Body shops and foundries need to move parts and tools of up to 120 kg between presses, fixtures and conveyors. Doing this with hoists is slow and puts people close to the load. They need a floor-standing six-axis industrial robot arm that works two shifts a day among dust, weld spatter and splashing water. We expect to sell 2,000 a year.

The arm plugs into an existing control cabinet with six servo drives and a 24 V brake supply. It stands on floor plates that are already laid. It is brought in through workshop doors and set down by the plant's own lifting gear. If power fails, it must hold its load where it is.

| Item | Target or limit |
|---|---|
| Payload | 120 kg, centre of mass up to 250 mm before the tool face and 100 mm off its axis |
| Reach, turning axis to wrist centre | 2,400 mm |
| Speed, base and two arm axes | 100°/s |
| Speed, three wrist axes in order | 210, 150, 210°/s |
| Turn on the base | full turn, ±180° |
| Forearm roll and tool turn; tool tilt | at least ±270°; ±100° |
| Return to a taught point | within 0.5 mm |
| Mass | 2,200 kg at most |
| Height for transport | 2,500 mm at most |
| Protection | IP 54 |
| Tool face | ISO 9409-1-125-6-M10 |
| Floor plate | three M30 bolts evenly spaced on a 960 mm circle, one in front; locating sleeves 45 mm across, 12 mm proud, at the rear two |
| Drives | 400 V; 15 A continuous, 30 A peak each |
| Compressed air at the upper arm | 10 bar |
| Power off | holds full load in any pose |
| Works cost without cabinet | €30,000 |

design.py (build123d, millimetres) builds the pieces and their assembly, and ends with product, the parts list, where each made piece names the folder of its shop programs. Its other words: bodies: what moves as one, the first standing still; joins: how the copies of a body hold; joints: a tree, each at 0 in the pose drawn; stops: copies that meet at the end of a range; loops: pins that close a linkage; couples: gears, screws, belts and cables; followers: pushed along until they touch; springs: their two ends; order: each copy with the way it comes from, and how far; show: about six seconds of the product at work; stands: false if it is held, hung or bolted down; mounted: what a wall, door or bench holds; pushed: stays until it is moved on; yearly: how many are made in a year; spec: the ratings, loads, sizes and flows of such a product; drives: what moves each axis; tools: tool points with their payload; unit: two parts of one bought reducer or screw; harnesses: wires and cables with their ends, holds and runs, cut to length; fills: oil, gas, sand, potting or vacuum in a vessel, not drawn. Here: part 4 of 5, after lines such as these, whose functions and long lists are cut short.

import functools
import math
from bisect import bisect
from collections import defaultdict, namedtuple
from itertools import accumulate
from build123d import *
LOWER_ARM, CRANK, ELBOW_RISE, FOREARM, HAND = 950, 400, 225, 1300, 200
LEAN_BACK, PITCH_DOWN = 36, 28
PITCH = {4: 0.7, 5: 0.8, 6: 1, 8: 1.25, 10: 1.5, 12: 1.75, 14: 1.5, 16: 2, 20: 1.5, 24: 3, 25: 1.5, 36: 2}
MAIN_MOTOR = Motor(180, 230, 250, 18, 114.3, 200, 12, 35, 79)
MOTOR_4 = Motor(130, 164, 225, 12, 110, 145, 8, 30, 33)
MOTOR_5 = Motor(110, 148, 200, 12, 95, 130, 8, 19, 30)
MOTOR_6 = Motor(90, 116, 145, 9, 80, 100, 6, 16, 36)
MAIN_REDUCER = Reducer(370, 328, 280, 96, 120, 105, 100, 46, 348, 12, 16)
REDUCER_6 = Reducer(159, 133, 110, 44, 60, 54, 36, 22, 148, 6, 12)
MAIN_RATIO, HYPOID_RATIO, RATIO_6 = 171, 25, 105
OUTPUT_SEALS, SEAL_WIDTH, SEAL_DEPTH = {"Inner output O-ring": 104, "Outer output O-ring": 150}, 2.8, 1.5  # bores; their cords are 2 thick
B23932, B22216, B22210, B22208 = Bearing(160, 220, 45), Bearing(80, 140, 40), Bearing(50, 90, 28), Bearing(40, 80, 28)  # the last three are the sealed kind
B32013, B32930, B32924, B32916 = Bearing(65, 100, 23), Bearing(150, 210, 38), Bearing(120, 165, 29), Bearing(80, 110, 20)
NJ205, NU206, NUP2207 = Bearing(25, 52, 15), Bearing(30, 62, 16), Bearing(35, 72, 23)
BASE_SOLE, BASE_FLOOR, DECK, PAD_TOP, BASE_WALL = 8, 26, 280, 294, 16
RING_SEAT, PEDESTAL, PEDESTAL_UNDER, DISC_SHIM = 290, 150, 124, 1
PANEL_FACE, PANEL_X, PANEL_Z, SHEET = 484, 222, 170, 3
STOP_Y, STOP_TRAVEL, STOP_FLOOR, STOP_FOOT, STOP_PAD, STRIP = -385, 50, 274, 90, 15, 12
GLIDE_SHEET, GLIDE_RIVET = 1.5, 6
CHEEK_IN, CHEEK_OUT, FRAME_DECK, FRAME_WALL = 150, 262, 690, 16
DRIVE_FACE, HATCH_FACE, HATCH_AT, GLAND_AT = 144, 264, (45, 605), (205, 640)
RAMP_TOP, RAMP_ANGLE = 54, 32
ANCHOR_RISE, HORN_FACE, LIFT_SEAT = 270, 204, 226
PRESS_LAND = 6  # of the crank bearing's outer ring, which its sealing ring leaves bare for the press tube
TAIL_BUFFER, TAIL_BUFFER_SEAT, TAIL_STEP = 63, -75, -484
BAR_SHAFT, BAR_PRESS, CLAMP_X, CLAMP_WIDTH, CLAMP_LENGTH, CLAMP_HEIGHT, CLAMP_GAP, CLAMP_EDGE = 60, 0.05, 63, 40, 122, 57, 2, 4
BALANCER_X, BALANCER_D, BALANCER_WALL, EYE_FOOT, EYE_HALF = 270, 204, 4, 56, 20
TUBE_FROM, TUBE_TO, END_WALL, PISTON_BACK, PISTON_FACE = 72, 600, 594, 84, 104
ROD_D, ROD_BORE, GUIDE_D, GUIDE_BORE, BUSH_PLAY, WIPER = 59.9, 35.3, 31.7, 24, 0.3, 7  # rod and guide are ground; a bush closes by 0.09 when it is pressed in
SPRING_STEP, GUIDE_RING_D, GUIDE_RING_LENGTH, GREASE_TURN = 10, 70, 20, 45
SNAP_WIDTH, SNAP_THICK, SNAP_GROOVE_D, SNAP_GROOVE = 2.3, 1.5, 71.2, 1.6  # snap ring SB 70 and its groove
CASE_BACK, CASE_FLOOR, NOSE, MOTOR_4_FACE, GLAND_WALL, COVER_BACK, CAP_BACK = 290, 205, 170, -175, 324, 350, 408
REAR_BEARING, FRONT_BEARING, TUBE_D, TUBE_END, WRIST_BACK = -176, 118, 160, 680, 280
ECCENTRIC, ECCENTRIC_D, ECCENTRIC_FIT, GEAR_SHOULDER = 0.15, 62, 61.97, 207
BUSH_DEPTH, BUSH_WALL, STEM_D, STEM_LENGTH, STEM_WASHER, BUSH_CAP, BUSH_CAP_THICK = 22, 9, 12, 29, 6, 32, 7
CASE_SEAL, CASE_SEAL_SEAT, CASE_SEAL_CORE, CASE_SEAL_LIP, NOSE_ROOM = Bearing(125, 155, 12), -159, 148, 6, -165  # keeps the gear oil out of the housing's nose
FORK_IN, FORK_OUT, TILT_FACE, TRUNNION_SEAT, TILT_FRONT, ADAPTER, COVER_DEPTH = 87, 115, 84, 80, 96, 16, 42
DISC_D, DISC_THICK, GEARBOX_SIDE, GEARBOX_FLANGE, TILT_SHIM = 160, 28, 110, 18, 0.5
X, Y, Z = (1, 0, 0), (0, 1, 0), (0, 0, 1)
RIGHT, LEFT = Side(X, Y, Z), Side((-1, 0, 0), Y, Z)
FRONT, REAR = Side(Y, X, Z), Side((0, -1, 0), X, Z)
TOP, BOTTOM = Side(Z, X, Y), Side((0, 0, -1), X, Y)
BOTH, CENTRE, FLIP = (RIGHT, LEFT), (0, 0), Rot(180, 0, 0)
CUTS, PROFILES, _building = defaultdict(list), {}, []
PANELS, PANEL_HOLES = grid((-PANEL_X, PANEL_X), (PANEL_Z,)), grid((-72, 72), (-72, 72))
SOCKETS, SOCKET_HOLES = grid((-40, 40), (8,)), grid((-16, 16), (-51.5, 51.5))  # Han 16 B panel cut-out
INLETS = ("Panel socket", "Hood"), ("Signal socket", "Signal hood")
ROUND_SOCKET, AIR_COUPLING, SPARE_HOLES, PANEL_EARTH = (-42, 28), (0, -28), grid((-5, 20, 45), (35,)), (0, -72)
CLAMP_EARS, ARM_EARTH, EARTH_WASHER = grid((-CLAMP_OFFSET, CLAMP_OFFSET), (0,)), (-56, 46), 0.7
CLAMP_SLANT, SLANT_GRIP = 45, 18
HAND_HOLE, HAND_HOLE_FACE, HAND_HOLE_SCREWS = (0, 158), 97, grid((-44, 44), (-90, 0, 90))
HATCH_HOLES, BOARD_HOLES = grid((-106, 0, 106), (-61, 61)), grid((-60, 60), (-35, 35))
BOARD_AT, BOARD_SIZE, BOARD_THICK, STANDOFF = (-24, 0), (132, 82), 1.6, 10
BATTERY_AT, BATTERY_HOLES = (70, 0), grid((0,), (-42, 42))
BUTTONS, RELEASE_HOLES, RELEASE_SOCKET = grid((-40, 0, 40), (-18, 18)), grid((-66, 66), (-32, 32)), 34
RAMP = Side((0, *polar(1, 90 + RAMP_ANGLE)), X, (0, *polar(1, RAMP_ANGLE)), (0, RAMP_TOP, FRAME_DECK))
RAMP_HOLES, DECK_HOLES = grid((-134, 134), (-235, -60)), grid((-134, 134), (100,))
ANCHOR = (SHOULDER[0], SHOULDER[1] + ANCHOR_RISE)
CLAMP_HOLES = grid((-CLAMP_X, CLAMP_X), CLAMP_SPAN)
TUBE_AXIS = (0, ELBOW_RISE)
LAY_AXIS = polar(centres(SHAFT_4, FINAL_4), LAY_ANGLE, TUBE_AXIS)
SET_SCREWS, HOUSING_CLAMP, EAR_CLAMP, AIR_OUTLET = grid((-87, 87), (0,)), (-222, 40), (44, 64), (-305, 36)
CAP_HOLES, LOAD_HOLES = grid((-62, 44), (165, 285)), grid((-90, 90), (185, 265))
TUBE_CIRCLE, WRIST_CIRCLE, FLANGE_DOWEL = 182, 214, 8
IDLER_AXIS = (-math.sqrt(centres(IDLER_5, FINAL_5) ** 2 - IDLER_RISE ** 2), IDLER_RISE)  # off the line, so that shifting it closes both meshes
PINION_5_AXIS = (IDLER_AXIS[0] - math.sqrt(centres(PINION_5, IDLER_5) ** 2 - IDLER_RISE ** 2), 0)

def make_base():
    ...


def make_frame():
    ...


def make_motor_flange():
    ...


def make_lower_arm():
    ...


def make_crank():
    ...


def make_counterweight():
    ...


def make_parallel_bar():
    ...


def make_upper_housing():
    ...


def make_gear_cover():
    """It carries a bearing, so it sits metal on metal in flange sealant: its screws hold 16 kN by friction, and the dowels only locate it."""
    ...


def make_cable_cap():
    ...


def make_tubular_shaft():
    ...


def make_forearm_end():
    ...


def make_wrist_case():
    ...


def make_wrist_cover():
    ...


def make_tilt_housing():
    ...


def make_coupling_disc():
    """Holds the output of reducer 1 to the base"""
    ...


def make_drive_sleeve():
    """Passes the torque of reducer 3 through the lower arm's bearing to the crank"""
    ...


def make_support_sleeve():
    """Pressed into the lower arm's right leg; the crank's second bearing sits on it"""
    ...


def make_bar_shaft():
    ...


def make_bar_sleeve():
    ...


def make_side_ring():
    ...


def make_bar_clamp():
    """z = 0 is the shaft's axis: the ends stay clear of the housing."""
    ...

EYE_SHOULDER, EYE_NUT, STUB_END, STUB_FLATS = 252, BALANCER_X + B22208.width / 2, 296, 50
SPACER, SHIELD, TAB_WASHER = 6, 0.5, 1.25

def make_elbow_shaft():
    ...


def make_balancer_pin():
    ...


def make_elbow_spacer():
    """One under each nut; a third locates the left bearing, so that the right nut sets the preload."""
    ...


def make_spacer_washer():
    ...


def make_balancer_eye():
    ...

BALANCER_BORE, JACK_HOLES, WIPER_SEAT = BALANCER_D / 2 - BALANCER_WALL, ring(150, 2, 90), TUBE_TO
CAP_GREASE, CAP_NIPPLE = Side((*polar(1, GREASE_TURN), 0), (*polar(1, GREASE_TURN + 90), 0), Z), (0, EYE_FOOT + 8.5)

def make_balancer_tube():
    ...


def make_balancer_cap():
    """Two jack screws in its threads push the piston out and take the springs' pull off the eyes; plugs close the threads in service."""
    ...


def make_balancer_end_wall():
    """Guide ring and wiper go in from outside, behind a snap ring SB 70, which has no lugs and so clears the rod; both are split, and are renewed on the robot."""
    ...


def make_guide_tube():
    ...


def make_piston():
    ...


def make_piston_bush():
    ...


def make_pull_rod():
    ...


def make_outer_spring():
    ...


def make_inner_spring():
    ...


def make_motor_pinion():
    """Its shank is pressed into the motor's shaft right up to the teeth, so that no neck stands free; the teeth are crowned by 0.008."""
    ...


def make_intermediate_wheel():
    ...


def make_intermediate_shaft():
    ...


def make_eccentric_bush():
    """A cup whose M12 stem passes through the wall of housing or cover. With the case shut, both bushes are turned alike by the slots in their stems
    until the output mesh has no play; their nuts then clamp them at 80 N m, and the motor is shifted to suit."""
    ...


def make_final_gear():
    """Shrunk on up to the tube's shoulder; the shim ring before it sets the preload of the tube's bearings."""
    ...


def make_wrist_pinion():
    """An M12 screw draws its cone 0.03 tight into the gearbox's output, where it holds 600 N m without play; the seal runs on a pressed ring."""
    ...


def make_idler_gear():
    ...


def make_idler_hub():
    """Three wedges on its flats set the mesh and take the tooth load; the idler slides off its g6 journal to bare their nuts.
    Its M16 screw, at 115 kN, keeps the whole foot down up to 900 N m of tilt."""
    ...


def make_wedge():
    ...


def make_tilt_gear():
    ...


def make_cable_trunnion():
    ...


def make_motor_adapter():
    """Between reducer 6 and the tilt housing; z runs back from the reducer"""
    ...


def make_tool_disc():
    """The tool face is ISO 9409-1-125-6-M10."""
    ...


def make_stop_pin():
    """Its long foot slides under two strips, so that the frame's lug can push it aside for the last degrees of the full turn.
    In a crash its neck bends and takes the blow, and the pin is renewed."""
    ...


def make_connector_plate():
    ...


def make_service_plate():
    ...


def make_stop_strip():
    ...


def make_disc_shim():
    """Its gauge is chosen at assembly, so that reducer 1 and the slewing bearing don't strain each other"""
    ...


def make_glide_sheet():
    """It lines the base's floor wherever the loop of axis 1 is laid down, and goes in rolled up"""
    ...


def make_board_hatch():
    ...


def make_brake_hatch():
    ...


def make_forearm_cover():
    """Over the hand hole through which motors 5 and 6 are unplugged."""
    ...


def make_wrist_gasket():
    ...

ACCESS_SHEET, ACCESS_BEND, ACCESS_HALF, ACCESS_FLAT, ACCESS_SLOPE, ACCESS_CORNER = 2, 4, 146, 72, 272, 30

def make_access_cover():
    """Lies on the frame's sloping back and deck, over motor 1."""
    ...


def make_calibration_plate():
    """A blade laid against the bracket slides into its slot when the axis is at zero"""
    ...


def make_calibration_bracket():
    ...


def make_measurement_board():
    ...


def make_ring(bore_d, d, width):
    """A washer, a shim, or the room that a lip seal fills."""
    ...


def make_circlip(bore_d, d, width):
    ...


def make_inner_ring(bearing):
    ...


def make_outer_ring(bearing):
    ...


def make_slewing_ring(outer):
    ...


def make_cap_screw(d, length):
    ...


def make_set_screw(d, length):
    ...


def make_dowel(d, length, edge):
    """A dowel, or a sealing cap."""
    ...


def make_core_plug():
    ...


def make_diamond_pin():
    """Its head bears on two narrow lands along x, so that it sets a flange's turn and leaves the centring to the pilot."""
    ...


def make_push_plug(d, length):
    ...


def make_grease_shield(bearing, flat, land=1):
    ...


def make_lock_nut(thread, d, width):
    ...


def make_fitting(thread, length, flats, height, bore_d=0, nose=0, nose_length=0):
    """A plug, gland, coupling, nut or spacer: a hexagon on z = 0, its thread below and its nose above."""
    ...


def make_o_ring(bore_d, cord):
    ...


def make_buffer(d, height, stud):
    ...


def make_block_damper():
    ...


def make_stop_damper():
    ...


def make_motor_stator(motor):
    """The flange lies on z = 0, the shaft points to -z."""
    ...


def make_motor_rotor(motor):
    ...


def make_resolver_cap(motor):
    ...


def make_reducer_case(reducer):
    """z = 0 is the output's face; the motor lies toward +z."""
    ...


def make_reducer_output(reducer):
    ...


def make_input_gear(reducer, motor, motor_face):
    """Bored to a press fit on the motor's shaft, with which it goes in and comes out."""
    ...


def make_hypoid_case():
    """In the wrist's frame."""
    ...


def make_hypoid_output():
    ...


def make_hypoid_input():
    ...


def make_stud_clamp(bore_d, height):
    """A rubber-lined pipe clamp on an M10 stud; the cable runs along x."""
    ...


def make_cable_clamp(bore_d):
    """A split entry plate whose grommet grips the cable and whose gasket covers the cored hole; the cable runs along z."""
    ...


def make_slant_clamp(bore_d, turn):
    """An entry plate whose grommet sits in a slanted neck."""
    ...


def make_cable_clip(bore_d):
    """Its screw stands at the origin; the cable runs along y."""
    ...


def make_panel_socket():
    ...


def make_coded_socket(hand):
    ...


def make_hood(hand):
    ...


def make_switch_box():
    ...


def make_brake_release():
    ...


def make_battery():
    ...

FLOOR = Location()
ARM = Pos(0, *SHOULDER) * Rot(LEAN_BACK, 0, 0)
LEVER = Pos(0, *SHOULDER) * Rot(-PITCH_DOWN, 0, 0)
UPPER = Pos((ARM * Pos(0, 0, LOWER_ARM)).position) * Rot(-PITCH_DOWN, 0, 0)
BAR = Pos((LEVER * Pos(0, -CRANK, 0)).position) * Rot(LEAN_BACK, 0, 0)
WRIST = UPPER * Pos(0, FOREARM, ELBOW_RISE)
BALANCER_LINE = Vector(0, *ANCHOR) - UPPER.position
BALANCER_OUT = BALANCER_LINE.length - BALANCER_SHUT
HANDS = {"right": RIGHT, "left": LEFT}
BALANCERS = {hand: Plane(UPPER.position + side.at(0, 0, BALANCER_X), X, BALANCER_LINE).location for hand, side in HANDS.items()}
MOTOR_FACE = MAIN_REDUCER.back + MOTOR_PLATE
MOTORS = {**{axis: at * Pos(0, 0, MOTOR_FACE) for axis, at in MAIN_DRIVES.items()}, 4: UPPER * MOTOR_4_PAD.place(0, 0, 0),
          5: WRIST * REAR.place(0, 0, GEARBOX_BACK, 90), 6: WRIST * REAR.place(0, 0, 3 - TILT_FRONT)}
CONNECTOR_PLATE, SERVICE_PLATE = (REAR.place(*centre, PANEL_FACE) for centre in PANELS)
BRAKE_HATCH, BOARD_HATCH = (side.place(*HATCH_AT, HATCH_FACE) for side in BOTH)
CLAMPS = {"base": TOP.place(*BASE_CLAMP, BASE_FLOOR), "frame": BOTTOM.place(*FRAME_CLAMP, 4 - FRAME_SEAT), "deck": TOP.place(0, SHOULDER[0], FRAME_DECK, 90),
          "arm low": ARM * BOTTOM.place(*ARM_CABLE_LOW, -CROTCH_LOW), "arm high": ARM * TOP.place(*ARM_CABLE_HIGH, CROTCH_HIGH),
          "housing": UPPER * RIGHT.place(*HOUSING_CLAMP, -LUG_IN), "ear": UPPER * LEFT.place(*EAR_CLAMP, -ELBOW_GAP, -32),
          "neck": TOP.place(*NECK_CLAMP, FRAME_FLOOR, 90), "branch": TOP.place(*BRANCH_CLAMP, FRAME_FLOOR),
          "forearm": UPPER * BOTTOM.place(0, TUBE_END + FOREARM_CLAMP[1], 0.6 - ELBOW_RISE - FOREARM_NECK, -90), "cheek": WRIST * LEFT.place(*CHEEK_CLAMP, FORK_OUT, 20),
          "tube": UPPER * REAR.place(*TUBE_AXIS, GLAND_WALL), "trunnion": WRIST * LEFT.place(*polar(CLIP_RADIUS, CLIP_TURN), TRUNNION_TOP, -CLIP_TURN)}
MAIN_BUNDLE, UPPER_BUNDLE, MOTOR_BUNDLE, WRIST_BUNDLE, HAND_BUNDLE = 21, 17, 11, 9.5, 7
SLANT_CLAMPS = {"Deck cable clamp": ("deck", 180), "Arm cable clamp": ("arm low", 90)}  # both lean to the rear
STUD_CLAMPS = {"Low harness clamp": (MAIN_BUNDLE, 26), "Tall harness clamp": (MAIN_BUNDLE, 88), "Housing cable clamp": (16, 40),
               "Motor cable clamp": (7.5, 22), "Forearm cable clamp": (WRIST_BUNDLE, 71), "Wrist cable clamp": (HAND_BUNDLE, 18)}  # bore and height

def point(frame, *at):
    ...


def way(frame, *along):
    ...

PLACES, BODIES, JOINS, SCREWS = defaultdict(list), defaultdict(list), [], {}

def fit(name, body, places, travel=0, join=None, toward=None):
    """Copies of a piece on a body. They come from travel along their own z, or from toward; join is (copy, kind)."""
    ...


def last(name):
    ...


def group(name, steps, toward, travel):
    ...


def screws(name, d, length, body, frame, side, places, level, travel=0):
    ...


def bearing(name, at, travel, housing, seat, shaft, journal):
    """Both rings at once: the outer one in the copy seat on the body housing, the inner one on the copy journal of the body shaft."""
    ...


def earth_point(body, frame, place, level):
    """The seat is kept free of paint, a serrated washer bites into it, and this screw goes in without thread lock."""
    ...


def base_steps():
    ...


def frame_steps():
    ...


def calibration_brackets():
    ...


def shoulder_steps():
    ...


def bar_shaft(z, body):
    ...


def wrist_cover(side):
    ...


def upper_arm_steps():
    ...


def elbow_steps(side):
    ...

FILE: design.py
def balancer_steps(hand):
    side, at, barrel_body, rod_body = HANDS[hand], BALANCERS[hand], f"{hand} balancer", f"{hand} rod"
    out = at * Pos(0, 0, BALANCER_OUT)
    pivots = {"upper arm": UPPER * side.place(0, 0, 0), "frame": side.place(*ANCHOR, 0)}
    pin = fit("Balancer pin", "frame", pivots["frame"], 80)

    def eye(z, body, welded_to, carrier, shaft):
        outward = way(at, 0, 0, 1 if z else -1)
        place = Plane(point(at, 0, 0, z), Vector(outward).cross(Vector(side.way)), side.way).location
        return [fit("Balancer eye", body, place, 30, (welded_to, "weld"), outward),
                bearing("Balancer bearing", place * Pos(0, 0, -B22208.width / 2), 50, body, last("Balancer eye"), carrier, shaft),
                fit("Balancer circlip", body, place * Pos(0, 0, B22208.width / 2), 30, (last("Balancer eye"), "snap"))]

    aside = [fit("Balancer cap", barrel_body, at), fit("Guide tube", barrel_body, at, 30, (last("Balancer cap"), "weld")),
             fit("Balancer tube", barrel_body, at, 520, (last("Balancer cap"), "weld")),
             *group(f"{hand} piston", [fit("Piston", rod_body, out), fit("Pull rod", rod_body, out, 30, (last("Piston"), "weld")),
                                       fit("Piston bush", rod_body, out, -40, (last("Piston"), "press"))], way(at, *Z), 520),
             fit("Inner spring", barrel_body, out * Pos(0, 0, PISTON_FACE + SPRING_STEP), 540), fit("Outer spring", barrel_body, out * Pos(0, 0, PISTON_FACE), 540),
             # A press holds the end wall down on the springs' preload while it is welded.
             fit("Balancer end wall", barrel_body, at, 130, (last("Balancer tube"), "weld")),
             fit("Guide ring", barrel_body, at * Pos(0, 0, WIPER_SEAT - GUIDE_RING_LENGTH), 130),
             fit("Rod wiper", barrel_body, at * Pos(0, 0, WIPER_SEAT), 110, (last("Balancer end wall"), "press")),
             fit("Guide circlip", barrel_body, at * Pos(0, 0, WIPER_SEAT + WIPER), 100, (last("Balancer end wall"), "snap")),
             fit("Balancer nipple", barrel_body, at * CAP_GREASE.place(*CAP_NIPPLE, BALANCER_D / 2), 20),
             *eye(0, barrel_body, last("Balancer cap"), "upper arm", f"Elbow shaft-{1 if side is LEFT else 2}"),
             *eye(BALANCER_LINE.length, rod_body, last("Pull rod"), "frame", last("Balancer pin"))]
    return [pin, *(fit("Spacer washer", body, place * Pos(0, 0, EYE_SHOULDER), 60) for body, place in pivots.items()),
            *group(barrel_body, aside, side.way, 160), *(fit("Balancer lock nut", body, place * Pos(0, 0, EYE_NUT), 30) for body, place in pivots.items()),
            fit("Thread plug", barrel_body, [at * BOTTOM.place(*p, -EYE_FOOT) for p in JACK_HOLES], 30)]


def closing_steps():
    """What goes on once the harness is laid."""
    board, battery = BOARD_HATCH * Pos(*BOARD_AT, -STANDOFF) * FLIP, BOARD_HATCH * Pos(*BATTERY_AT)
    hand_hole = UPPER * FRONT.place(*TUBE_AXIS, TUBE_END) * LEFT.place(*HAND_HOLE, HAND_HOLE_FACE)
    sockets = [CONNECTOR_PLATE * Pos(*p, SHEET) for p in SOCKETS]
    services = [SERVICE_PLATE * Pos(*p) for p in (ROUND_SOCKET, AIR_COUPLING)]
    return [
        *group("board hatch", [fit("Board hatch", "frame", BOARD_HATCH), fit("Board spacer", "frame", [board * Pos(*p, -STANDOFF) for p in BOARD_HOLES], 20),
                               screws("Small screw", 4, 8, "frame", board, BOTTOM, BOARD_HOLES, STANDOFF + SHEET), fit("Measurement board", "frame", board, 20),
                               screws("Board screw", 4, 6, "frame", board, TOP, BOARD_HOLES, BOARD_THICK), fit("Battery", "frame", battery, -30),
                               screws("Small screw", 4, 8, "frame", battery, TOP, BATTERY_HOLES, SHEET)], LEFT.way, 70),
        *group("brake hatch", [fit("Brake hatch", "frame", BRAKE_HATCH), fit("Brake release", "frame", BRAKE_HATCH, -30),
                               screws("Small screw", 4, 8, "frame", BRAKE_HATCH, TOP, RELEASE_HOLES, SHEET)], RIGHT.way, 70),
        *(screws("Panel screw", 6, 12, "frame", hatch, TOP, HATCH_HOLES, SHEET) for hatch in (BOARD_HATCH, BRAKE_HATCH)),
        *group("connector plate", [fit("Connector plate", "base", CONNECTOR_PLATE), *(fit(name, "base", at, 30) for (name, _), at in zip(INLETS, sockets)),
                                   *(screws("Small screw", 4, 8, "base", at, BOTTOM, SOCKET_HOLES, SHEET) for at in sockets)], REAR.way, 60),
        *group("service plate", [fit("Service plate", "base", SERVICE_PLATE), fit("Round socket", "base", services[0] * Pos(0, 0, SHEET), 30),
                                 fit("Blanking plug", "base", [SERVICE_PLATE * Pos(*p, SHEET) for p in SPARE_HOLES], 20, ("Service plate-1", "press")),
                                 fit("Air coupling", "base", services[1] * Pos(0, 0, SHEET), 30), fit("Panel nut", "base", [at * FLIP for at in services], 30)], REAR.way, 60),
        *(screws("Panel screw", 6, 12, "base", panel, TOP, PANEL_HOLES, SHEET) for panel in (CONNECTOR_PLATE, SERVICE_PLATE)),
        *earth_point("base", CONNECTOR_PLATE, PANEL_EARTH, SHEET),
        *(fit(name, "base", at, 30) for (_, name), at in zip(INLETS, sockets)), fit("Tube gland", "upper arm", CLAMPS["tube"], 50),
        fit("Forearm cover", "forearm", hand_hole, 30), screws("Panel screw", 6, 12, "forearm", hand_hole, TOP, HAND_HOLE_SCREWS, SHEET),
        fit("Cable cap", "upper arm", UPPER, 60, toward=way(UPPER, 0, -1, 0)), screws("Cover screw", 6, 20, "upper arm", UPPER, REAR, CAP_HOLES, COVER_BACK + 9),
        *wrist_cover(LEFT)]


ORDER = [
    *base_steps(), *frame_steps(), *(fit("Cable gland", "frame", side.place(*GLAND_AT, HATCH_FACE), 30) for side in BOTH),
    fit("Access cover", "frame", Pos(0, RAMP_TOP, FRAME_DECK), 100),
    screws("Panel screw", 6, 12, "frame", FLOOR, RAMP, RAMP_HOLES, ACCESS_SHEET), screws("Panel screw", 6, 12, "frame", FLOOR, TOP, DECK_HOLES, FRAME_DECK + ACCESS_SHEET),
    *calibration_brackets(), *shoulder_steps(), *group("upper arm", upper_arm_steps(), way(UPPER, *Z), 250), *elbow_steps(LEFT), *elbow_steps(RIGHT),
    fit("Set screw", "upper arm", [UPPER * REAR.place(*p, 44.98) for p in SET_SCREWS], 40), *bar_shaft(LOWER_ARM, "upper arm"),
    fit("Bar clamp", "upper arm", [UPPER * REAR.place(x, 0, CRANK) for x in (-CLAMP_X, CLAMP_X)], 60),
    screws("Bar clamp screw", 16, 80, "upper arm", UPPER, REAR, CLAMP_HOLES, CRANK + CLAMP_HEIGHT),
    *balancer_steps("right"), *balancer_steps("left"), *closing_steps()]

if __name__ == "__main__":
    assembly = Compound(children=[
        *[place * make_base() for place in PLACES["Base"]],  # Base
        *[place * make_glide_sheet() for place in PLACES["Glide sheet"]],  # Glide sheet
        *[place * make_push_plug(GLIDE_RIVET + 0.1, 14) for place in PLACES["Glide rivet"]],  # Glide rivet

        *[place * make_stud_clamp(*STUD_CLAMPS["Low harness clamp"]) for place in PLACES["Low harness clamp"]],  # Low harness clamp
        *[place * make_stop_damper() for place in PLACES["Stop damper"]],  # Stop damper
        *[place * make_stop_pin() for place in PLACES["Stop pin"]],  # Stop pin
        *[place * make_stop_strip() for place in PLACES["Stop strip"]],  # Stop strip
        *[place * make_cap_screw(*SCREWS["Strip screw"]) for place in PLACES["Strip screw"]],  # Strip screw
        *[place * make_ring(6.4, 11, EARTH_WASHER) for place in PLACES["Earth washer"]],  # Earth washer
        *[place * make_cap_screw(*SCREWS["Earth screw"]) for place in PLACES["Earth screw"]],  # Earth screw
        *[place * make_switch_box() for place in PLACES["Switch box"]],  # Switch box
        *[place * make_cap_screw(*SCREWS["Deck screw"]) for place in PLACES["Deck screw"]],  # Deck screw
        *[place * make_slewing_ring(True) for place in PLACES["Slewing bearing outer ring"]],  # Slewing bearing outer ring
        *[place * make_slewing_ring(False) for place in PLACES["Slewing bearing inner ring"]],  # Slewing bearing inner ring
        *[place * make_cap_screw(*SCREWS["Slewing bearing screw"]) for place in PLACES["Slewing bearing screw"]],  # Slewing bearing screw
        *[place * make_frame() for place in PLACES["Frame"]],  # Frame
        *[place * make_motor_flange() for place in PLACES["Motor flange"]],  # Motor flange
        *[place * make_coupling_disc() for place in PLACES["Coupling disc"]],  # Coupling disc
        *[place * make_set_screw(10, 12) for place in PLACES["Thread plug"]],  # Thread plug
        *[place * make_reducer_case(MAIN_REDUCER) for place in PLACES["Main reducer case"]],  # Main reducer case
        *[place * make_reducer_output(MAIN_REDUCER) for place in PLACES["Main reducer output"]],  # Main reducer output
        *[place * make_o_ring(OUTPUT_SEALS["Inner output O-ring"], 2) for place in PLACES["Inner output O-ring"]],  # Inner output O-ring
        *[place * make_o_ring(OUTPUT_SEALS["Outer output O-ring"], 2) for place in PLACES["Outer output O-ring"]],  # Outer output O-ring
        *[place * make_cap_screw(*SCREWS["Output bolt"]) for place in PLACES["Output bolt"]],  # Output bolt
        *[place * make_o_ring(309, 3) for place in PLACES["Flange O-ring"]],  # Flange O-ring
        *[place * make_cap_screw(*SCREWS["Reducer screw"]) for place in PLACES["Reducer screw"]],  # Reducer screw
        *[place * make_stud_clamp(*STUD_CLAMPS["Tall harness clamp"]) for place in PLACES["Tall harness clamp"]],  # Tall harness clamp
        *[place * make_disc_shim() for place in PLACES["Disc shim"]],  # Disc shim
        *[place * make_dowel(22, BASE_FLOOR - BASE_SOLE, 0.5) for place in PLACES["Sole cap"]],  # Sole cap
        *[place * make_cap_screw(*SCREWS["Disc screw"]) for place in PLACES["Disc screw"]],  # Disc screw
        *[place * make_o_ring(104, 3) for place in PLACES["Main motor O-ring"]],  # Main motor O-ring
        *[place * make_motor_stator(MAIN_MOTOR) for place in PLACES["Main motor stator"]],  # Main motor stator
        *[place * make_motor_rotor(MAIN_MOTOR) for place in PLACES["Main motor rotor"]],  # Main motor rotor
        *[place * make_resolver_cap(MAIN_MOTOR) for place in PLACES["Main motor resolver cap"]],  # Main motor resolver cap
        *[place * make_input_gear(MAIN_REDUCER, MAIN_MOTOR, MOTOR_FACE) for place in PLACES["Main input gear"]],  # Main input gear
        *[place * make_cap_screw(*SCREWS["Main motor screw"]) for place in PLACES["Main motor screw"]],  # Main motor screw
        *[place * make_fitting(14, 9, 19, 6) for place in PLACES["Oil plug"]],  # Oil plug
        *[place * make_cable_clamp(UPPER_BUNDLE) for place in PLACES["Cable clamp"]],  # Cable clamp
        *[place * make_slant_clamp(UPPER_BUNDLE, SLANT_CLAMPS["Deck cable clamp"][1]) for place in PLACES["Deck cable clamp"]],  # Deck cable clamp
        *[place * make_slant_clamp(UPPER_BUNDLE, SLANT_CLAMPS["Arm cable clamp"][1]) for place in PLACES["Arm cable clamp"]],  # Arm cable clamp
        *[place * make_cap_screw(*SCREWS["Clamp screw"]) for place in PLACES["Clamp screw"]],  # Clamp screw
        *[place * make_fitting(25, 10, 30, 8, MOTOR_BUNDLE, 28, 16) for place in PLACES["Cable gland"]],  # Cable gland
        *[place * make_access_cover() for place in PLACES["Access cover"]],  # Access cover
        *[place * make_cap_screw(*SCREWS["Panel screw"]) for place in PLACES["Panel screw"]],  # Panel screw
        *[place * make_calibration_bracket() for place in PLACES["Calibration bracket"]],  # Calibration bracket
        *[place * make_crank() for place in PLACES["Crank"]],  # Crank
        *[place * make_calibration_plate() for place in PLACES["Calibration plate"]],  # Calibration plate
        *[place * make_cap_screw(*SCREWS["Small screw"]) for place in PLACES["Small screw"]],  # Small screw
        *[place * make_buffer(30, 25, 8) for place in PLACES["Damper"]],  # Damper
        *[place * make_buffer(TAIL_BUFFER, TAIL_BUFFER, 10) for place in PLACES["Tail damper"]],  # Tail damper
        *[place * make_outer_ring(B22216) for place in PLACES["Support bearing outer ring"]],  # Support bearing outer ring
        *[place * make_inner_ring(B22216) for place in PLACES["Support bearing inner ring"]],  # Support bearing inner ring
        *[place * make_parallel_bar() for place in PLACES["Parallel bar"]],  # Parallel bar
        *[place * make_outer_ring(B22210) for place in PLACES["Bar bearing outer ring"]],  # Bar bearing outer ring
        *[place * make_inner_ring(B22210) for place in PLACES["Bar bearing inner ring"]],  # Bar bearing inner ring
        *[place * make_circlip(82, 93.5, 3) for place in PLACES["Bar snap ring"]],  # Bar snap ring
        *[place * make_side_ring() for place in PLACES["Side ring"]],  # Side ring
        *[place * make_counterweight() for place in PLACES["Counterweight"]],  # Counterweight
        *[place * make_cap_screw(*SCREWS["Counterweight screw"]) for place in PLACES["Counterweight screw"]],  # Counterweight screw
        *[place * make_bar_shaft() for place in PLACES["Bar shaft"]],  # Bar shaft
        *[place * make_bar_sleeve() for place in PLACES["Bar sleeve"]],  # Bar sleeve
        *[place * make_ring(50.1, 74, TAB_WASHER) for place in PLACES["Bar lock washer"]],  # Bar lock washer
        *[place * make_lock_nut(50, 70, 11) for place in PLACES["Bar lock nut"]],  # Bar lock nut
        *[place * make_lower_arm() for place in PLACES["Lower arm"]],  # Lower arm
        *[place * make_buffer(40, 40, 10) for place in PLACES["Arm damper"]],  # Arm damper
        *[place * make_block_damper() for place in PLACES["Bar damper"]],  # Bar damper
        *[place * make_core_plug() for place in PLACES["Core plug"]],  # Core plug
        *[place * make_fitting(6, 5.5, 7, 3) for place in PLACES["Grease nipple"]],  # Grease nipple
        *[place * make_fitting(8, 5.5, 9, 3) for place in PLACES["Balancer nipple"]],  # Balancer nipple
        *[place * make_ring(160, 200.4, 10) for place in PLACES["Crank seal"]],  # Crank seal
        *[place * make_outer_ring(B23932) for place in PLACES["Crank bearing outer ring"]],  # Crank bearing outer ring
        *[place * make_inner_ring(B23932) for place in PLACES["Crank bearing inner ring"]],  # Crank bearing inner ring
        *[place * make_support_sleeve() for place in PLACES["Support sleeve"]],  # Support sleeve
        *[place * make_drive_sleeve() for place in PLACES["Drive sleeve"]],  # Drive sleeve
        *[place * make_grease_shield(B23932, 90, PRESS_LAND) for place in PLACES["Crank grease shield"]],  # Crank grease shield
        *[place * make_cap_screw(*SCREWS["Crank bolt"]) for place in PLACES["Crank bolt"]],  # Crank bolt
        *[place * make_upper_housing() for place in PLACES["Upper housing"]],  # Upper housing
        *[place * make_outer_ring(B32930) for place in PLACES["Front tube bearing outer ring"]],  # Front tube bearing outer ring
        *[place * make_inner_ring(B32930) for place in PLACES["Front tube bearing inner ring"]],  # Front tube bearing inner ring
        *[place * make_ring(160, 210, 12) for place in PLACES["Front tube seal"]],  # Front tube seal
        *[place * make_ring(*CASE_SEAL) for place in PLACES["Gear case seal"]],  # Gear case seal
        *[place * make_wrist_case() for place in PLACES["Wrist case"]],  # Wrist case
        *[place * make_hypoid_case() for place in PLACES["Hypoid case"]],  # Hypoid case
        *[place * make_hypoid_output() for place in PLACES["Hypoid output"]],  # Hypoid output
        *[place * make_hypoid_input() for place in PLACES["Hypoid input"]],  # Hypoid input
        *[place * make_cap_screw(*SCREWS["Gearbox screw"]) for place in PLACES["Gearbox screw"]],  # Gearbox screw
        *[place * make_wrist_pinion() for place in PLACES["Wrist pinion"]],  # Wrist pinion
        *[place * make_outer_ring(NU206) for place in PLACES["Wrist pinion bearing outer ring"]],  # Wrist pinion bearing outer ring
        *[place * make_inner_ring(NU206) for place in PLACES["Wrist pinion bearing inner ring"]],  # Wrist pinion bearing inner ring
        *[place * make_cap_screw(*SCREWS["Draw screw"]) for place in PLACES["Draw screw"]],  # Draw screw
        *[place * make_outer_ring(NJ205) for place in PLACES["Pinion bearing outer ring"]],  # Pinion bearing outer ring
        *[place * make_inner_ring(NJ205) for place in PLACES["Pinion bearing inner ring"]],  # Pinion bearing inner ring
        *[place * make_ring(30, 35, 12.5) for place in PLACES["Pinion ring"]],  # Pinion ring
        *[place * make_ring(35, 47, 7) for place in PLACES["Pinion seal"]],  # Pinion seal
        *[place * make_ring(6.4, 18, 1.6) for place in PLACES["Retainer washer"]],  # Retainer washer
        *[place * make_cap_screw(*SCREWS["Retainer screw"]) for place in PLACES["Retainer screw"]],  # Retainer screw
        *[place * make_reducer_case(REDUCER_6) for place in PLACES["Reducer 6 case"]],  # Reducer 6 case
        *[place * make_reducer_output(REDUCER_6) for place in PLACES["Reducer 6 output"]],  # Reducer 6 output
        *[place * make_o_ring(125, 3) for place in PLACES["Reducer 6 O-ring"]],  # Reducer 6 O-ring
        *[place * make_motor_adapter() for place in PLACES["Motor adapter"]],  # Motor adapter
        *[place * make_set_screw(6, 6) for place in PLACES["Grease plug"]],  # Grease plug
        *[place * make_o_ring(73, 3) for place in PLACES["Motor 6 O-ring"]],  # Motor 6 O-ring
        *[place * make_motor_stator(MOTOR_6) for place in PLACES["Motor 6 stator"]],  # Motor 6 stator
        *[place * make_motor_rotor(MOTOR_6) for place in PLACES["Motor 6 rotor"]],  # Motor 6 rotor
        *[place * make_resolver_cap(MOTOR_6) for place in PLACES["Motor 6 resolver cap"]],  # Motor 6 resolver cap
        *[place * make_input_gear(REDUCER_6, MOTOR_6, REDUCER_6.back + ADAPTER + 3) for place in PLACES["Reducer 6 input gear"]],  # Reducer 6 input gear
        *[place * make_cap_screw(*SCREWS["Cover screw"]) for place in PLACES["Cover screw"]],  # Cover screw
        *[place * make_tilt_housing() for place in PLACES["Tilt housing"]],  # Tilt housing
        *[place * make_cap_screw(*SCREWS["Reducer 6 screw"]) for place in PLACES["Reducer 6 screw"]],  # Reducer 6 screw
        *[place * make_tool_disc() for place in PLACES["Tool disc"]],  # Tool disc
        *[place * make_cap_screw(*SCREWS["Short flange screw"]) for place in PLACES["Short flange screw"]],  # Short flange screw
        *[place * make_ring(80, 100, 7) for place in PLACES["Tilt seal"]],  # Tilt seal
        *[place * make_outer_ring(B32916) for place in PLACES["Tilt bearing outer ring"]],  # Tilt bearing outer ring
        *[place * make_inner_ring(B32916) for place in PLACES["Tilt bearing inner ring"]],  # Tilt bearing inner ring
        *[place * make_tilt_gear() for place in PLACES["Tilt gear"]],  # Tilt gear
        *[place * make_ring(5, 8, 24) for place in PLACES["Tilt gear pin"]],  # Tilt gear pin
        *[place * make_cap_screw(*SCREWS["Tilt gear screw"]) for place in PLACES["Tilt gear screw"]],  # Tilt gear screw
        *[place * make_ring(80.1, 90, TILT_SHIM) for place in PLACES["Tilt shim"]],  # Tilt shim
        *[place * make_cable_trunnion() for place in PLACES["Cable trunnion"]],  # Cable trunnion
        *[place * make_cap_screw(*SCREWS["Flange screw"]) for place in PLACES["Flange screw"]],  # Flange screw
        *[place * make_dowel(80, 10, 1) for place in PLACES["Gear end cap"]],  # Gear end cap
        *[place * make_idler_hub() for place in PLACES["Idler hub"]],  # Idler hub
        *[place * make_cap_screw(*SCREWS["Hub screw"]) for place in PLACES["Hub screw"]],  # Hub screw
        *[place * make_set_screw(6, 30) for place in PLACES["Wedge stud"]],  # Wedge stud
        *[place * make_wedge() for place in PLACES["Wedge"]],  # Wedge
        *[place * make_ring(6.4, 12, 1.5) for place in PLACES["Wedge spring washer"]],  # Wedge spring washer
        *[place * make_fitting(0, 0, 10, 5.2, 6) for place in PLACES["Wedge nut"]],  # Wedge nut
        *[place * make_idler_gear() for place in PLACES["Idler gear"]],  # Idler gear
        *[place * make_outer_ring(NUP2207) for place in PLACES["Idler bearing outer ring"]],  # Idler bearing outer ring
        *[place * make_inner_ring(NUP2207) for place in PLACES["Idler bearing inner ring"]],  # Idler bearing inner ring
        *[place * make_circlip(64, 75, 2.5) for place in PLACES["Idler circlip"]],  # Idler circlip
        *[place * make_circlip(33, 42, 1.5) for place in PLACES["Hub circlip"]],  # Hub circlip
        *[place * make_wrist_gasket() for place in PLACES["Wrist gasket"]],  # Wrist gasket
        *[place * make_wrist_cover() for place in PLACES["Wrist cover"]],  # Wrist cover
        *[place * make_motor_stator(MOTOR_5) for place in PLACES["Motor 5 stator"]],  # Motor 5 stator
        *[place * make_motor_rotor(MOTOR_5) for place in PLACES["Motor 5 rotor"]],  # Motor 5 rotor
        *[place * make_resolver_cap(MOTOR_5) for place in PLACES["Motor 5 resolver cap"]],  # Motor 5 resolver cap
        *[place * make_forearm_end() for place in PLACES["Forearm end"]],  # Forearm end
        *[place * make_diamond_pin() for place in PLACES["Flange dowel"]],  # Flange dowel
        *[place * make_set_screw(8, 8) for place in PLACES["Zero plug"]],  # Zero plug
        *[place * make_stud_clamp(*STUD_CLAMPS["Forearm cable clamp"]) for place in PLACES["Forearm cable clamp"]],  # Forearm cable clamp
        *[place * make_stud_clamp(*STUD_CLAMPS["Wrist cable clamp"]) for place in PLACES["Wrist cable clamp"]],  # Wrist cable clamp
        *[place * make_cable_clip(HAND_BUNDLE) for place in PLACES["Trunnion cable clip"]],  # Trunnion cable clip
        *[place * make_tubular_shaft() for place in PLACES["Tubular shaft"]],  # Tubular shaft
        *[place * make_outer_ring(B32924) for place in PLACES["Rear tube bearing outer ring"]],  # Rear tube bearing outer ring
        *[place * make_inner_ring(B32924) for place in PLACES["Rear tube bearing inner ring"]],  # Rear tube bearing inner ring
        *[place * make_intermediate_shaft() for place in PLACES["Intermediate shaft"]],  # Intermediate shaft
        *[place * make_eccentric_bush() for place in PLACES["Eccentric bush"]],  # Eccentric bush
        *[place * make_o_ring(STEM_D, 2) for place in PLACES["Bush O-ring"]],  # Bush O-ring
        *[place * make_ring(13, 24, STEM_WASHER) for place in PLACES["Bush washer"]],  # Bush washer
        *[place * make_fitting(0, 0, 18, 10.8, STEM_D) for place in PLACES["Bush nut"]],  # Bush nut
        *[place * make_dowel(BUSH_CAP, BUSH_CAP_THICK, 0.6) for place in PLACES["Bush cap"]],  # Bush cap
        *[place * make_intermediate_wheel() for place in PLACES["Intermediate wheel"]],  # Intermediate wheel
        *[place * make_ring(120.2, 136, GEAR_SHOULDER - CASE_FLOOR) for place in PLACES["Tube shim"]],  # Tube shim
        *[place * make_final_gear() for place in PLACES["Final gear"]],  # Final gear
        *[place * make_lock_nut(105, 140, 18) for place in PLACES["Tube lock nut"]],  # Tube lock nut
        *[place * make_o_ring(50, 3) for place in PLACES["Motor O-ring"]],  # Motor O-ring
        *[place * make_motor_stator(MOTOR_4) for place in PLACES["Motor 4 stator"]],  # Motor 4 stator
        *[place * make_motor_rotor(MOTOR_4) for place in PLACES["Motor 4 rotor"]],  # Motor 4 rotor
        *[place * make_resolver_cap(MOTOR_4) for place in PLACES["Motor 4 resolver cap"]],  # Motor 4 resolver cap
        *[place * make_motor_pinion() for place in PLACES["Motor pinion"]],  # Motor pinion
        *[place * make_dowel(6, 20, 0.6) for place in PLACES["Cover dowel"]],  # Cover dowel
        *[place * make_gear_cover() for place in PLACES["Gear cover"]],  # Gear cover
        *[place * make_ring(95, 120, 12) for place in PLACES["Rear tube seal"]],  # Rear tube seal
        *[place * make_fitting(20, 12, 24, 6, 0, 20, 20) for place in PLACES["Hose fitting"]],  # Hose fitting
        *[place * make_fitting(20, 12, 27, 8, 8, 22, 36) for place in PLACES["Air coupling"]],  # Air coupling
        *[place * make_stud_clamp(*STUD_CLAMPS["Housing cable clamp"]) for place in PLACES["Housing cable clamp"]],  # Housing cable clamp
        *[place * make_stud_clamp(*STUD_CLAMPS["Motor cable clamp"]) for place in PLACES["Motor cable clamp"]],  # Motor cable clamp
        *[place * make_elbow_shaft() for place in PLACES["Elbow shaft"]],  # Elbow shaft
        *[place * make_ring(68, 82, 6) for place in PLACES["Elbow V-ring"]],  # Elbow V-ring
        *[place * make_ring(70, 90, 10) for place in PLACES["Elbow seal"]],  # Elbow seal
        *[place * make_elbow_spacer() for place in PLACES["Elbow spacer"]],  # Elbow spacer
        *[place * make_outer_ring(B32013) for place in PLACES["Elbow bearing outer ring"]],  # Elbow bearing outer ring
        *[place * make_inner_ring(B32013) for place in PLACES["Elbow bearing inner ring"]],  # Elbow bearing inner ring
        *[place * make_grease_shield(B32013, 40) for place in PLACES["Grease shield"]],  # Grease shield
        *[place * make_lock_nut(60, 80, 11) for place in PLACES["Elbow lock nut"]],  # Elbow lock nut
        *[place * make_set_screw(8, 20) for place in PLACES["Set screw"]],  # Set screw
        *[place * make_bar_clamp() for place in PLACES["Bar clamp"]],  # Bar clamp
        *[place * make_cap_screw(*SCREWS["Bar clamp screw"]) for place in PLACES["Bar clamp screw"]],  # Bar clamp screw
        *[place * make_balancer_pin() for place in PLACES["Balancer pin"]],  # Balancer pin
        *[place * make_balancer_cap() for place in PLACES["Balancer cap"]],  # Balancer cap
        *[place * make_guide_tube() for place in PLACES["Guide tube"]],  # Guide tube
        *[place * make_balancer_tube() for place in PLACES["Balancer tube"]],  # Balancer tube
        *[place * make_piston() for place in PLACES["Piston"]],  # Piston
        *[place * make_pull_rod() for place in PLACES["Pull rod"]],  # Pull rod
        *[place * make_piston_bush() for place in PLACES["Piston bush"]],  # Piston bush
        *[place * make_inner_spring() for place in PLACES["Inner spring"]],  # Inner spring
        *[place * make_outer_spring() for place in PLACES["Outer spring"]],  # Outer spring
        *[place * make_balancer_end_wall() for place in PLACES["Balancer end wall"]],  # Balancer end wall
        *[place * make_ring(ROD_D + 0.2, GUIDE_RING_D, GUIDE_RING_LENGTH) for place in PLACES["Guide ring"]],  # Guide ring
        *[place * make_ring(ROD_D, GUIDE_RING_D, WIPER) for place in PLACES["Rod wiper"]],  # Rod wiper
        *[place * make_circlip(SNAP_GROOVE_D - 2 * SNAP_WIDTH, SNAP_GROOVE_D, SNAP_THICK) for place in PLACES["Guide circlip"]],  # Guide circlip
        *[place * make_balancer_eye() for place in PLACES["Balancer eye"]],  # Balancer eye
        *[place * make_outer_ring(B22208) for place in PLACES["Balancer bearing outer ring"]],  # Balancer bearing outer ring
        *[place * make_inner_ring(B22208) for place in PLACES["Balancer bearing inner ring"]],  # Balancer bearing inner ring
        *[place * make_circlip(72, 83.5, 2.5) for place in PLACES["Balancer circlip"]],  # Balancer circlip
        *[place * make_spacer_washer() for place in PLACES["Spacer washer"]],  # Spacer washer
        *[place * make_lock_nut(40, 58, 9) for place in PLACES["Balancer lock nut"]],  # Balancer lock nut
        *[place * make_board_hatch() for place in PLACES["Board hatch"]],  # Board hatch
        *[place * make_fitting(0, 0, 7, STANDOFF, 4) for place in PLACES["Board spacer"]],  # Board spacer
        *[place * make_measurement_board() for place in PLACES["Measurement board"]],  # Measurement board
        *[place * make_cap_screw(*SCREWS["Board screw"]) for place in PLACES["Board screw"]],  # Board screw
        *[place * make_battery() for place in PLACES["Battery"]],  # Battery
        *[place * make_brake_hatch() for place in PLACES["Brake hatch"]],  # Brake hatch
        *[place * make_brake_release() for place in PLACES["Brake release"]],  # Brake release
        *[place * make_connector_plate() for place in PLACES["Connector plate"]],  # Connector plate
        *[place * make_coded_socket(1) for place in PLACES["Panel socket"]],  # Panel socket
        *[place * make_service_plate() for place in PLACES["Service plate"]],  # Service plate
        *[place * make_fitting(20, 12, 30, 6, 0, 26, 22) for place in PLACES["Round socket"]],  # Round socket
        *[place * make_fitting(0, 0, 24, 5, 20) for place in PLACES["Panel nut"]],  # Panel nut
        *[place * make_hood(1) for place in PLACES["Hood"]],  # Hood
        *[place * make_coded_socket(-1) for place in PLACES["Signal socket"]],  # Signal socket
        *[place * make_hood(-1) for place in PLACES["Signal hood"]],  # Signal hood
        *[place * make_push_plug(10, 6) for place in PLACES["Blanking plug"]],  # Blanking plug
        *[place * make_fitting(25, 10, 30, 8, WRIST_BUNDLE, 28, 12) for place in PLACES["Tube gland"]],  # Tube gland
        *[place * make_forearm_cover() for place in PLACES["Forearm cover"]],  # Forearm cover
        *[place * make_cable_cap() for place in PLACES["Cable cap"]],  # Cable cap
    ])

# ---------------------------------------------------------------- pieces
ORANGE, IRON, LIGHT, ALLOY, CASE_STEEL = "#d63c18 paint", "ductile iron", "aluminium A356", "alloy steel 42CrMo4", "case-hardening steel 16MnCr5"


def thread(male, d, pitch, start, end):
    return {"male": male, "d": d, "pitch": pitch, "from": [0, 0, start], "to": [0, 0, end]}


def taps(function, only=None):
    return [{"male": False, "d": c.d, "pitch": PITCH[c.d], "from": list(c.side.at(*p, c.top)), "to": list(c.side.at(*p, c.top - c.more[0]))}
            for c in CUTS[function.__name__] if c.kind == "tap" and only in (None, c.d) for p in c.places]


def made(material, finish, *names, **more):
    return {name: {"folder": name.lower().replace(" ", "_"), "material": material, "finish": finish, **more} for name in names}


def bought(what, finish, material, grams, *threads, **more):
    return {"bought": what, "finish": finish, "material": material, "grams": grams, **({"threads": list(threads)} if threads else {}), **more}


def bought_bearing(name, what, grams, finish="steel"):
    return {f"{name} {which} ring": bought(what, finish, "bearing steel 100Cr6", grams / 2) for which in ("inner", "outer")}


def bought_motor(name, what, grams):
    what = f"AC servo motor 400 V {what}, with resolver"
    return {f"{name} stator": bought(what, ORANGE, "steel", 0.68 * grams), f"{name} rotor": bought(what, "steel", "steel", 0.27 * grams),
            f"{name} resolver cap": bought(what, "dark grey paint", "aluminium", 0.05 * grams)}


def seal(what, grams):
    return bought(what, "black rubber", "rubber NBR", grams)


def lock_nut(size, d, pitch, width, grams):
    return bought(f"lock nut {size} M{d}x{pitch}, thread lock", "steel", "steel", grams, thread(False, d, pitch, 0, width))


def circlip(size, grams):
    return bought(f"circlip DIN 472 {size}", "blackened steel", "spring steel", grams, flexible=True)


# Motors, hypoid gearbox and slewing bearing are built to order in trade frame sizes, with shaft ends to suit; their ratings are estimates
RV_MAIN = f"cycloidal reducer RV-450E, ratio {MAIN_RATIO}, 4410 N m, with main bearings and lip seal"
RV_6 = f"cycloidal reducer RV-42N, ratio {RATIO_6}, 412 N m, with main bearings and lip seal"
HYPOID = f"hypoid gearbox, ratio {HYPOID_RATIO}, size {GEARBOX_SIDE}, 250 N m rated, 375 N m at peak, hollow output with a taper bore"
HAN = "heavy-duty connector Han 16 B, 40 contacts and a leading earth contact, 500 V 16 A, pins on the robot, coding A, with locking levers"
SIGNAL_HAN = "heavy-duty connector Han 16 B, 72 contacts and a leading earth contact, 250 V 10 A, sockets on the robot, coding B, with locking levers"
PAINTED_OVER = ("Cover screw", "Panel screw", "Reducer screw", "Main motor screw", "Bar clamp screw", "Flange screw")
PIECES = {
    **made(IRON, ORANGE, "Base", "Frame", "Motor flange", "Lower arm", "Crank", "Parallel bar", "Upper housing", "Tubular shaft", "Forearm end", "Wrist case", "Tilt housing"),
    **made("cast iron", ORANGE, "Counterweight"), **made("steel C45", "steel", "Coupling disc", "Drive sleeve"), **made(ALLOY, "steel", "Eccentric bush"),
    **made(LIGHT, ORANGE, "Gear cover", "Cable cap", "Wrist cover"),
    **made(ALLOY, ORANGE, "Elbow shaft", "Balancer pin", "Bar shaft"), **made("steel C45", ORANGE, "Bar clamp"),
    **made("steel C45", "blackened steel", "Support sleeve", "Bar sleeve", "Side ring", "Elbow spacer", "Spacer washer", "Idler hub", "Wedge", "Motor adapter", "Cable trunnion"),
    **made(ALLOY, "zinc steel", "Stop pin", "Tool disc"),
    **made("structural steel S355", ORANGE, "Balancer tube", "Balancer cap", "Balancer end wall", "Balancer eye"),
    **made("structural steel S355", "steel", "Guide tube", "Piston"), **made("structural steel S355", "chrome", "Pull rod"), **made("phosphor bronze", "bronze", "Piston bush"),
    **made("spring steel", "blackened steel", "Outer spring", "Inner spring"),
    **made(CASE_STEEL, "steel", "Motor pinion", "Intermediate wheel", "Intermediate shaft", "Final gear", "Wrist pinion", "Idler gear", "Tilt gear"),
    # Plates, hatches, the access cover and the gear cover are bedded in flange sealant, which is no piece here
    **made("steel DC01", ORANGE, "Connector plate", "Service plate", "Board hatch", "Brake hatch", "Access cover", "Forearm cover"),
    **made("structural steel S355", "blackened steel", "Stop strip"), **made("rubber NBR", "black rubber", "Wrist gasket"),
    **made("stainless steel 304", "stainless steel", "Calibration plate", "Calibration bracket", "Disc shim"),
    **made("FR4", "green plastic", "Measurement board"), **made("PP", "white plastic", "Glide sheet", flexible=True),
    # All screws are of class 12.9 and set with thread lock, which also seals those that reach into grease; the list gives sizes only
    **{name: {"bought": f"ISO4762 M{d}x{length}", **({"finish": ORANGE} if name in PAINTED_OVER else {})} for name, (d, length) in SCREWS.items()},
    "Wedge stud": {"bought": "ISO4026 M6x30"}, "Wedge nut": {"bought": "ISO4032 M6"}, "Motor O-ring": {"bought": "ORING 50x3"}, "Main motor O-ring": {"bought": "ORING 104x3"},
    "Wedge spring washer": bought("conical spring washer 6.4x12x1.5, drawn pressed flat", "blackened steel", "spring steel", 1),
    "Tilt shim": bought("shim ring 80x90x0.5, chosen to preload the tilt bearings", "steel", "steel", 5),
    "Hub circlip": bought("circlip DIN 471 35x1.5", "blackened steel", "spring steel", 4, flexible=True),
    "Pinion ring": bought("hardened inner ring LR 30x35x12.5", "steel", "bearing steel 100Cr6", 23),
    "Tilt gear pin": bought("heavy spring pin ISO 8752 8x24", "blackened steel", "spring steel", 6),
    "Tube shim": bought("shim ring 120x136x2, chosen in steps of 0.02 to preload the tube bearings", "steel", "steel", 50),
    "Bush O-ring": {"bought": f"ORING {STEM_D}x2"}, "Bush nut": {"bought": f"ISO4032 M{STEM_D}"},
    "Bush washer": bought("spherical washer with its seat DIN 6319 13x24x6", "blackened steel", "steel", 14),
    "Bush cap": bought(f"sealing end cap {BUSH_CAP}x{BUSH_CAP_THICK}", ORANGE, "rubber NBR", 7),
    "Zero plug": {"bought": "ISO4026 M8x8"}, "Thread plug": {"bought": "ISO4026 M10x12"}, "Grease plug": {"bought": "ISO4026 M6x6"},
    "Flange dowel": bought(f"diamond locating pin {FLANGE_DOWEL}x10, hardened, with a press-fit shank", "steel", "steel", 6),
    "Grease nipple": bought("flush grease nipple DIN 3405 A M6", "zinc steel", "steel", 3, thread(True, 6, 1, 0, -5.5)),
    "Balancer nipple": bought("flush grease nipple DIN 3405 A M8", "zinc steel", "steel", 4, thread(True, 8, 1.25, 0, -5.5)),
    **{name: {"bought": f"ORING {d}x2"} for name, d in OUTPUT_SEALS.items()}, "Reducer 6 O-ring": {"bought": "ORING 125x3"}, "Motor 6 O-ring": {"bought": "ORING 73x3"},
    "Crank seal": seal("radial shaft seal 160x200x10", 190), "Rod wiper": seal("split rod wiper seal 60x70x7", 9),
    "Guide ring": bought("split rod guide ring 60x70x20, self-lubricating", "black plastic", "acetal (POM)", 28),
    "Guide circlip": bought("snap ring SB 70, a circlip without lugs for a bore", "blackened steel", "spring steel", 6, flexible=True),
    "Retainer washer": bought("large washer ISO 7093 6.4x18x1.6", "zinc steel", "steel", 3),
    "Pinion seal": seal("radial shaft seal 35x47x7", 10), "Gear end cap": seal("sealing end cap 80x10", 35), "Sole cap": seal("rubber sealing plug 22x18", 8),
    "Hose fitting": bought("push-in elbow M20x1.5 for hose 10, 10 bar", "nickel", "brass", 50, thread(True, 20, 1.5, 0, -12)),
    "Set screw": {"bought": "ISO4026 M8x20"}, "Cover dowel": {"bought": "ISO2338 6x20"}, "Flange O-ring": {"bought": "ORING 309x3"},
    **bought_motor("Main motor", "4.5 kW, 30 N m, up to 3000 rpm, brake 35 N m", 23000), **bought_motor("Motor 4", "2 kW, 10 N m, up to 3000 rpm, brake 12 N m, oil-tight shaft bored for a plug-in pinion", 12000),
    **bought_motor("Motor 5", "1.6 kW, 7.5 N m, up to 3000 rpm, brake 9 N m", 8000), **bought_motor("Motor 6", "1.2 kW, 4.5 N m, up to 4000 rpm, brake 5 N m", 4500),
    "Main reducer case": bought(RV_MAIN, "steel", "steel", 24000), "Main reducer output": bought(RV_MAIN, "steel", "steel", 39000),
    "Main input gear": bought(RV_MAIN, "steel", "steel", 1300),
    "Reducer 6 case": bought(RV_6, "blackened steel", "steel", 2700), "Reducer 6 output": bought(RV_6, "steel", "steel", 3500, *taps(make_reducer_output)),
    "Reducer 6 input gear": bought(RV_6, "steel", "steel", 130),
    "Hypoid case": bought(HYPOID, "aluminium", "aluminium", 4000, *taps(make_hypoid_case)), "Hypoid output": bought(HYPOID, "steel", "steel", 2100),
    "Hypoid input": bought(HYPOID, "steel", "steel", 300),
    **bought_bearing("Slewing bearing", "crossed roller bearing 470x620x60, sealed", 48000, "#5a1810 paint"),
    **bought_bearing("Crank bearing", "spherical roller bearing 23932 W33 160x220x45", 5100), **bought_bearing("Support bearing", "sealed spherical roller bearing BS2-2216-2RS 80x140x40", 2400),
    **bought_bearing("Bar bearing", "sealed spherical roller bearing BS2-2210-2RS 50x90x28", 700),
    **bought_bearing("Balancer bearing", "sealed spherical roller bearing BS2-2208-2RS 40x80x28", 570),
    **bought_bearing("Elbow bearing", "tapered roller bearing 32013X 65x100x23", 630), **bought_bearing("Tilt bearing", "tapered roller bearing 32916 80x110x20", 550),
    **bought_bearing("Front tube bearing", "tapered roller bearing 32930 150x210x38, packed with grease", 3900), **bought_bearing("Rear tube bearing", "tapered roller bearing 32924 120x165x29", 1800),
    **bought_bearing("Pinion bearing", "cylindrical roller bearing NJ205 25x52x15", 140), **bought_bearing("Idler bearing", "cylindrical roller bearing NUP2207 35x72x23", 420),
    **bought_bearing("Wrist pinion bearing", "cylindrical roller bearing NU206 30x62x16", 200),
    "Elbow seal": seal("radial shaft seal 70x90x10", 45), "Elbow V-ring": seal("V-ring seal 68x82x6 for a shaft of 70", 10), "Tilt seal": seal("radial shaft seal 80x100x7", 40),
    "Front tube seal": seal("radial shaft seal 160x210x12", 260), "Rear tube seal": seal("radial shaft seal 95x120x12", 80),
    "Gear case seal": seal("radial shaft seal 125x155x12", 120),
    "Bar lock nut": lock_nut("KM10", 50, 1.5, 11, 140), "Elbow lock nut": lock_nut("KM12", 60, 2, 11, 160),
    "Balancer lock nut": lock_nut("KM8", 40, 1.5, 9, 85), "Tube lock nut": lock_nut("KM21", 105, 2, 18, 840),
    "Bar lock washer": bought("tab washer MB10 50x74x1.25", "steel", "steel", 16),
    "Grease shield": bought("metal sealing ring for bearing 32013X", "zinc steel", "steel", 15),
    "Crank grease shield": bought("metal sealing ring for bearing 23932", "zinc steel", "steel", 70),
    "Bar snap ring": circlip("90x3", 33), "Balancer circlip": circlip("80x2.5", 22), "Idler circlip": circlip("72x2.5", 18),
    "Damper": bought("polyurethane buffer 30x25, 90 Shore A, with M8 stud", "black rubber", "TPU", 32, thread(True, 8, 1.25, 0, -14)),
    "Arm damper": bought("polyurethane buffer 40x40, 90 Shore A, with M10 stud", "black rubber", "TPU", 75, thread(True, 10, 1.5, 0, -14)),
    "Tail damper": bought(f"polyurethane buffer {TAIL_BUFFER}x{TAIL_BUFFER}, 90 Shore A, with M10 stud", "black rubber", "TPU", 290, thread(True, 10, 1.5, 0, -14)),
    "Bar damper": bought("polyurethane block buffer 90x64x38, 80 Shore A, on a steel plate", "black rubber", "TPU", 500),
    "Stop damper": bought("polyurethane buffer pad 65x20x15", "black rubber", "TPU", 22),
    "Oil plug": bought("magnetic screw plug M14x1.5 with seal", ORANGE, "steel", 25, thread(True, 14, 1.5, 0, -9)),
    "Cable gland": bought("cable gland M25x1.5", "nickel", "brass", 60, thread(True, 25, 1.5, 0, -10)),
    "Tube gland": bought("split cable gland M25x1.5 with strain relief, IP 54", "black plastic", "PA6", 18, thread(True, 25, 1.5, 0, -10)),

    "Cable clamp": bought("split cable entry plate with gasket and clamping grommet, IP 54", "black plastic", "PA6", 65),
    **{name: bought(f"split cable entry plate with gasket and a clamping grommet in a swivel neck of {CLAMP_SLANT} degrees, IP 54", "black plastic", "PA6", 75) for name in SLANT_CLAMPS},
    "Core plug": bought("ribbed sealing plug for a hole of 62", "grey rubber", "TPE", 16),
    "Trunnion cable clip": bought(f"cable clip {HAND_BUNDLE} for an M4 screw", "black plastic", "PA6", 2),
    "Earth washer": bought("serrated lock washer DIN 6798 A 6.4", "zinc steel", "spring steel", 0.4),
    **{name: bought(f"rubber-lined pipe clamp {d} on M10 stud, {height} high", "zinc steel", "steel", 60 + height, thread(True, 10, 1.5, 0, -16))
       for name, (d, height) in STUD_CLAMPS.items()},
    "Panel socket": bought(HAN, "grey paint", "aluminium", 190, *taps(make_panel_socket)), "Hood": bought(HAN, "aluminium", "aluminium", 300),
    "Signal socket": bought(SIGNAL_HAN, "grey paint", "aluminium", 190, *taps(make_panel_socket)), "Signal hood": bought(SIGNAL_HAN, "aluminium", "aluminium", 300),
    "Blanking plug": seal("blanking plug for a hole of 10", 1),
    "Glide rivet": bought(f"push-in rivet with a flat head, for a hole of {GLIDE_RIVET}", "black plastic", "PA6", 0.7),
    "Round socket": bought("M23 panel socket, 12 pins, 160 V 7 A", "nickel", "brass", 70, thread(True, 20, 1.5, 0, -12)),
    "Air coupling": bought("bulkhead air coupling M20x1.5, 10 bar", "nickel", "brass", 90, thread(True, 20, 1.5, 0, -12)),
    "Panel nut": bought("panel nut M20x1.5", "nickel", "brass", 9, thread(False, 20, 1.5, 0, 5)),
    "Board spacer": bought("hexagon spacer M4x10", "brass", "brass", 3, thread(False, 4, 0.7, 0, 10)),
    "Switch box": bought("inductive position switch unit for axis 1, three channels, 24 V 2 A", "grey paint", "aluminium", 1600),
    "Brake release": bought("brake release unit with six recessed push buttons in guard collars, 24 V 6 A", "black plastic", "PA6", 280, *taps(make_brake_release)),
    "Battery": bought("lithium backup battery pack 3.6 V 17 Ah with protection, in holder", "blue plastic", "ABS", 140, *taps(make_battery)),
}
PIECES["Elbow shaft"]["threads"], PIECES["Upper housing"]["threads"] = [thread(True, 36, 2, 50, 78)], taps(make_upper_housing, 36)
PIECES["Balancer pin"]["threads"], PIECES["Frame"]["threads"] = [thread(True, 36, 2, 154, HORN_FACE - 18)], taps(make_frame, 36)


# ---------------------------------------------------------------- joints and drives
def hinge(name, on, moves, frame, at, axis, limits=None, **more):
    return {"name": name, "type": "hinge", "on": on, "moves": moves, "at": point(frame, *at), "axis": way(frame, *axis), **({"range": list(limits)} if limits else {}), **more}


def mesh(follows, drive, gear, mate, *between):
    return {"follows": follows, "drive": drive, "ratio": -mate.teeth / gear.teeth, "between": list(between)}


def drive(axis, name, copy, rated, peak, speed):
    return {"joint": f"axis {axis}", "by": [f"{name} stator-{copy}", f"{name} rotor-{copy}"], "rated": rated, "peak": peak, "speed": speed, "brake": True}


ORIGIN, FORWARD = (0, 0, 0), LEFT.way
JOINTS = [
    hinge("axis 1", "base", "frame", FLOOR, (0, 0, RING_SEAT + 30), Z, (-180, 180)),
    # Axes 2 and 3 have their whole ranges, but the controller keeps the elbow within 65 degrees of square, which a range can't say
    hinge("axis 2", "frame", "lower arm", ARM, ORIGIN, FORWARD, (LEAN_BACK - 70, LEAN_BACK + 70), after={"axis 3": -PITCH_DOWN}),
    hinge("axis 3", "frame", "crank", LEVER, ORIGIN, FORWARD, (-28 - PITCH_DOWN, 105 - PITCH_DOWN), after={"axis 2": LEAN_BACK + 38}),
    hinge("elbow", "lower arm", "upper arm", UPPER, ORIGIN, FORWARD),
    hinge("bar pivot", "crank", "bar", BAR, ORIGIN, FORWARD),
    hinge("axis 4", "upper arm", "forearm", UPPER, (0, 0, ELBOW_RISE), Y, (-300, 300)),
    hinge("axis 5", "forearm", "tilt housing", WRIST, ORIGIN, FORWARD, (-120, 120)),
    hinge("axis 6", "tilt housing", "tool disc", WRIST, (0, HAND - 50, 0), Y, (-300, 300)),
    hinge("intermediate gear", "upper arm", "intermediate gear", UPPER, REAR.at(*LAY_AXIS, 250), Y),
    hinge("idler", "forearm", "idler", WRIST, RIGHT.at(*IDLER_AXIS, 130), FORWARD),
    hinge("wrist pinion", "forearm", "wrist pinion", WRIST, RIGHT.at(*PINION_5_AXIS, 100), FORWARD),
    *(hinge(f"rotor {axis}", body, f"rotor {axis}", MOTORS[axis], ORIGIN, Z) for axis, body in enumerate(["frame"] * 3 + ["upper arm", "forearm", "tilt housing"], 1)),
    *(hinge(f"{hand} balancer", "upper arm", f"{hand} balancer", at, ORIGIN, FORWARD) for hand, at in BALANCERS.items()),
    # The rods have no range of their own: axis 2 draws them out by 214 at most.
    *({"name": f"{hand} rod", "type": "slide", "on": f"{hand} balancer", "moves": f"{hand} rod", "at": point(at, 0, 0, TUBE_TO), "axis": way(at, *Z)} for hand, at in BALANCERS.items()),
    {"name": "stop pin", "type": "slide", "on": "base", "moves": "stop pin", "at": [0, STOP_Y, STOP_FLOOR + 10], "axis": X, "range": [-STOP_TRAVEL, STOP_TRAVEL]},
]
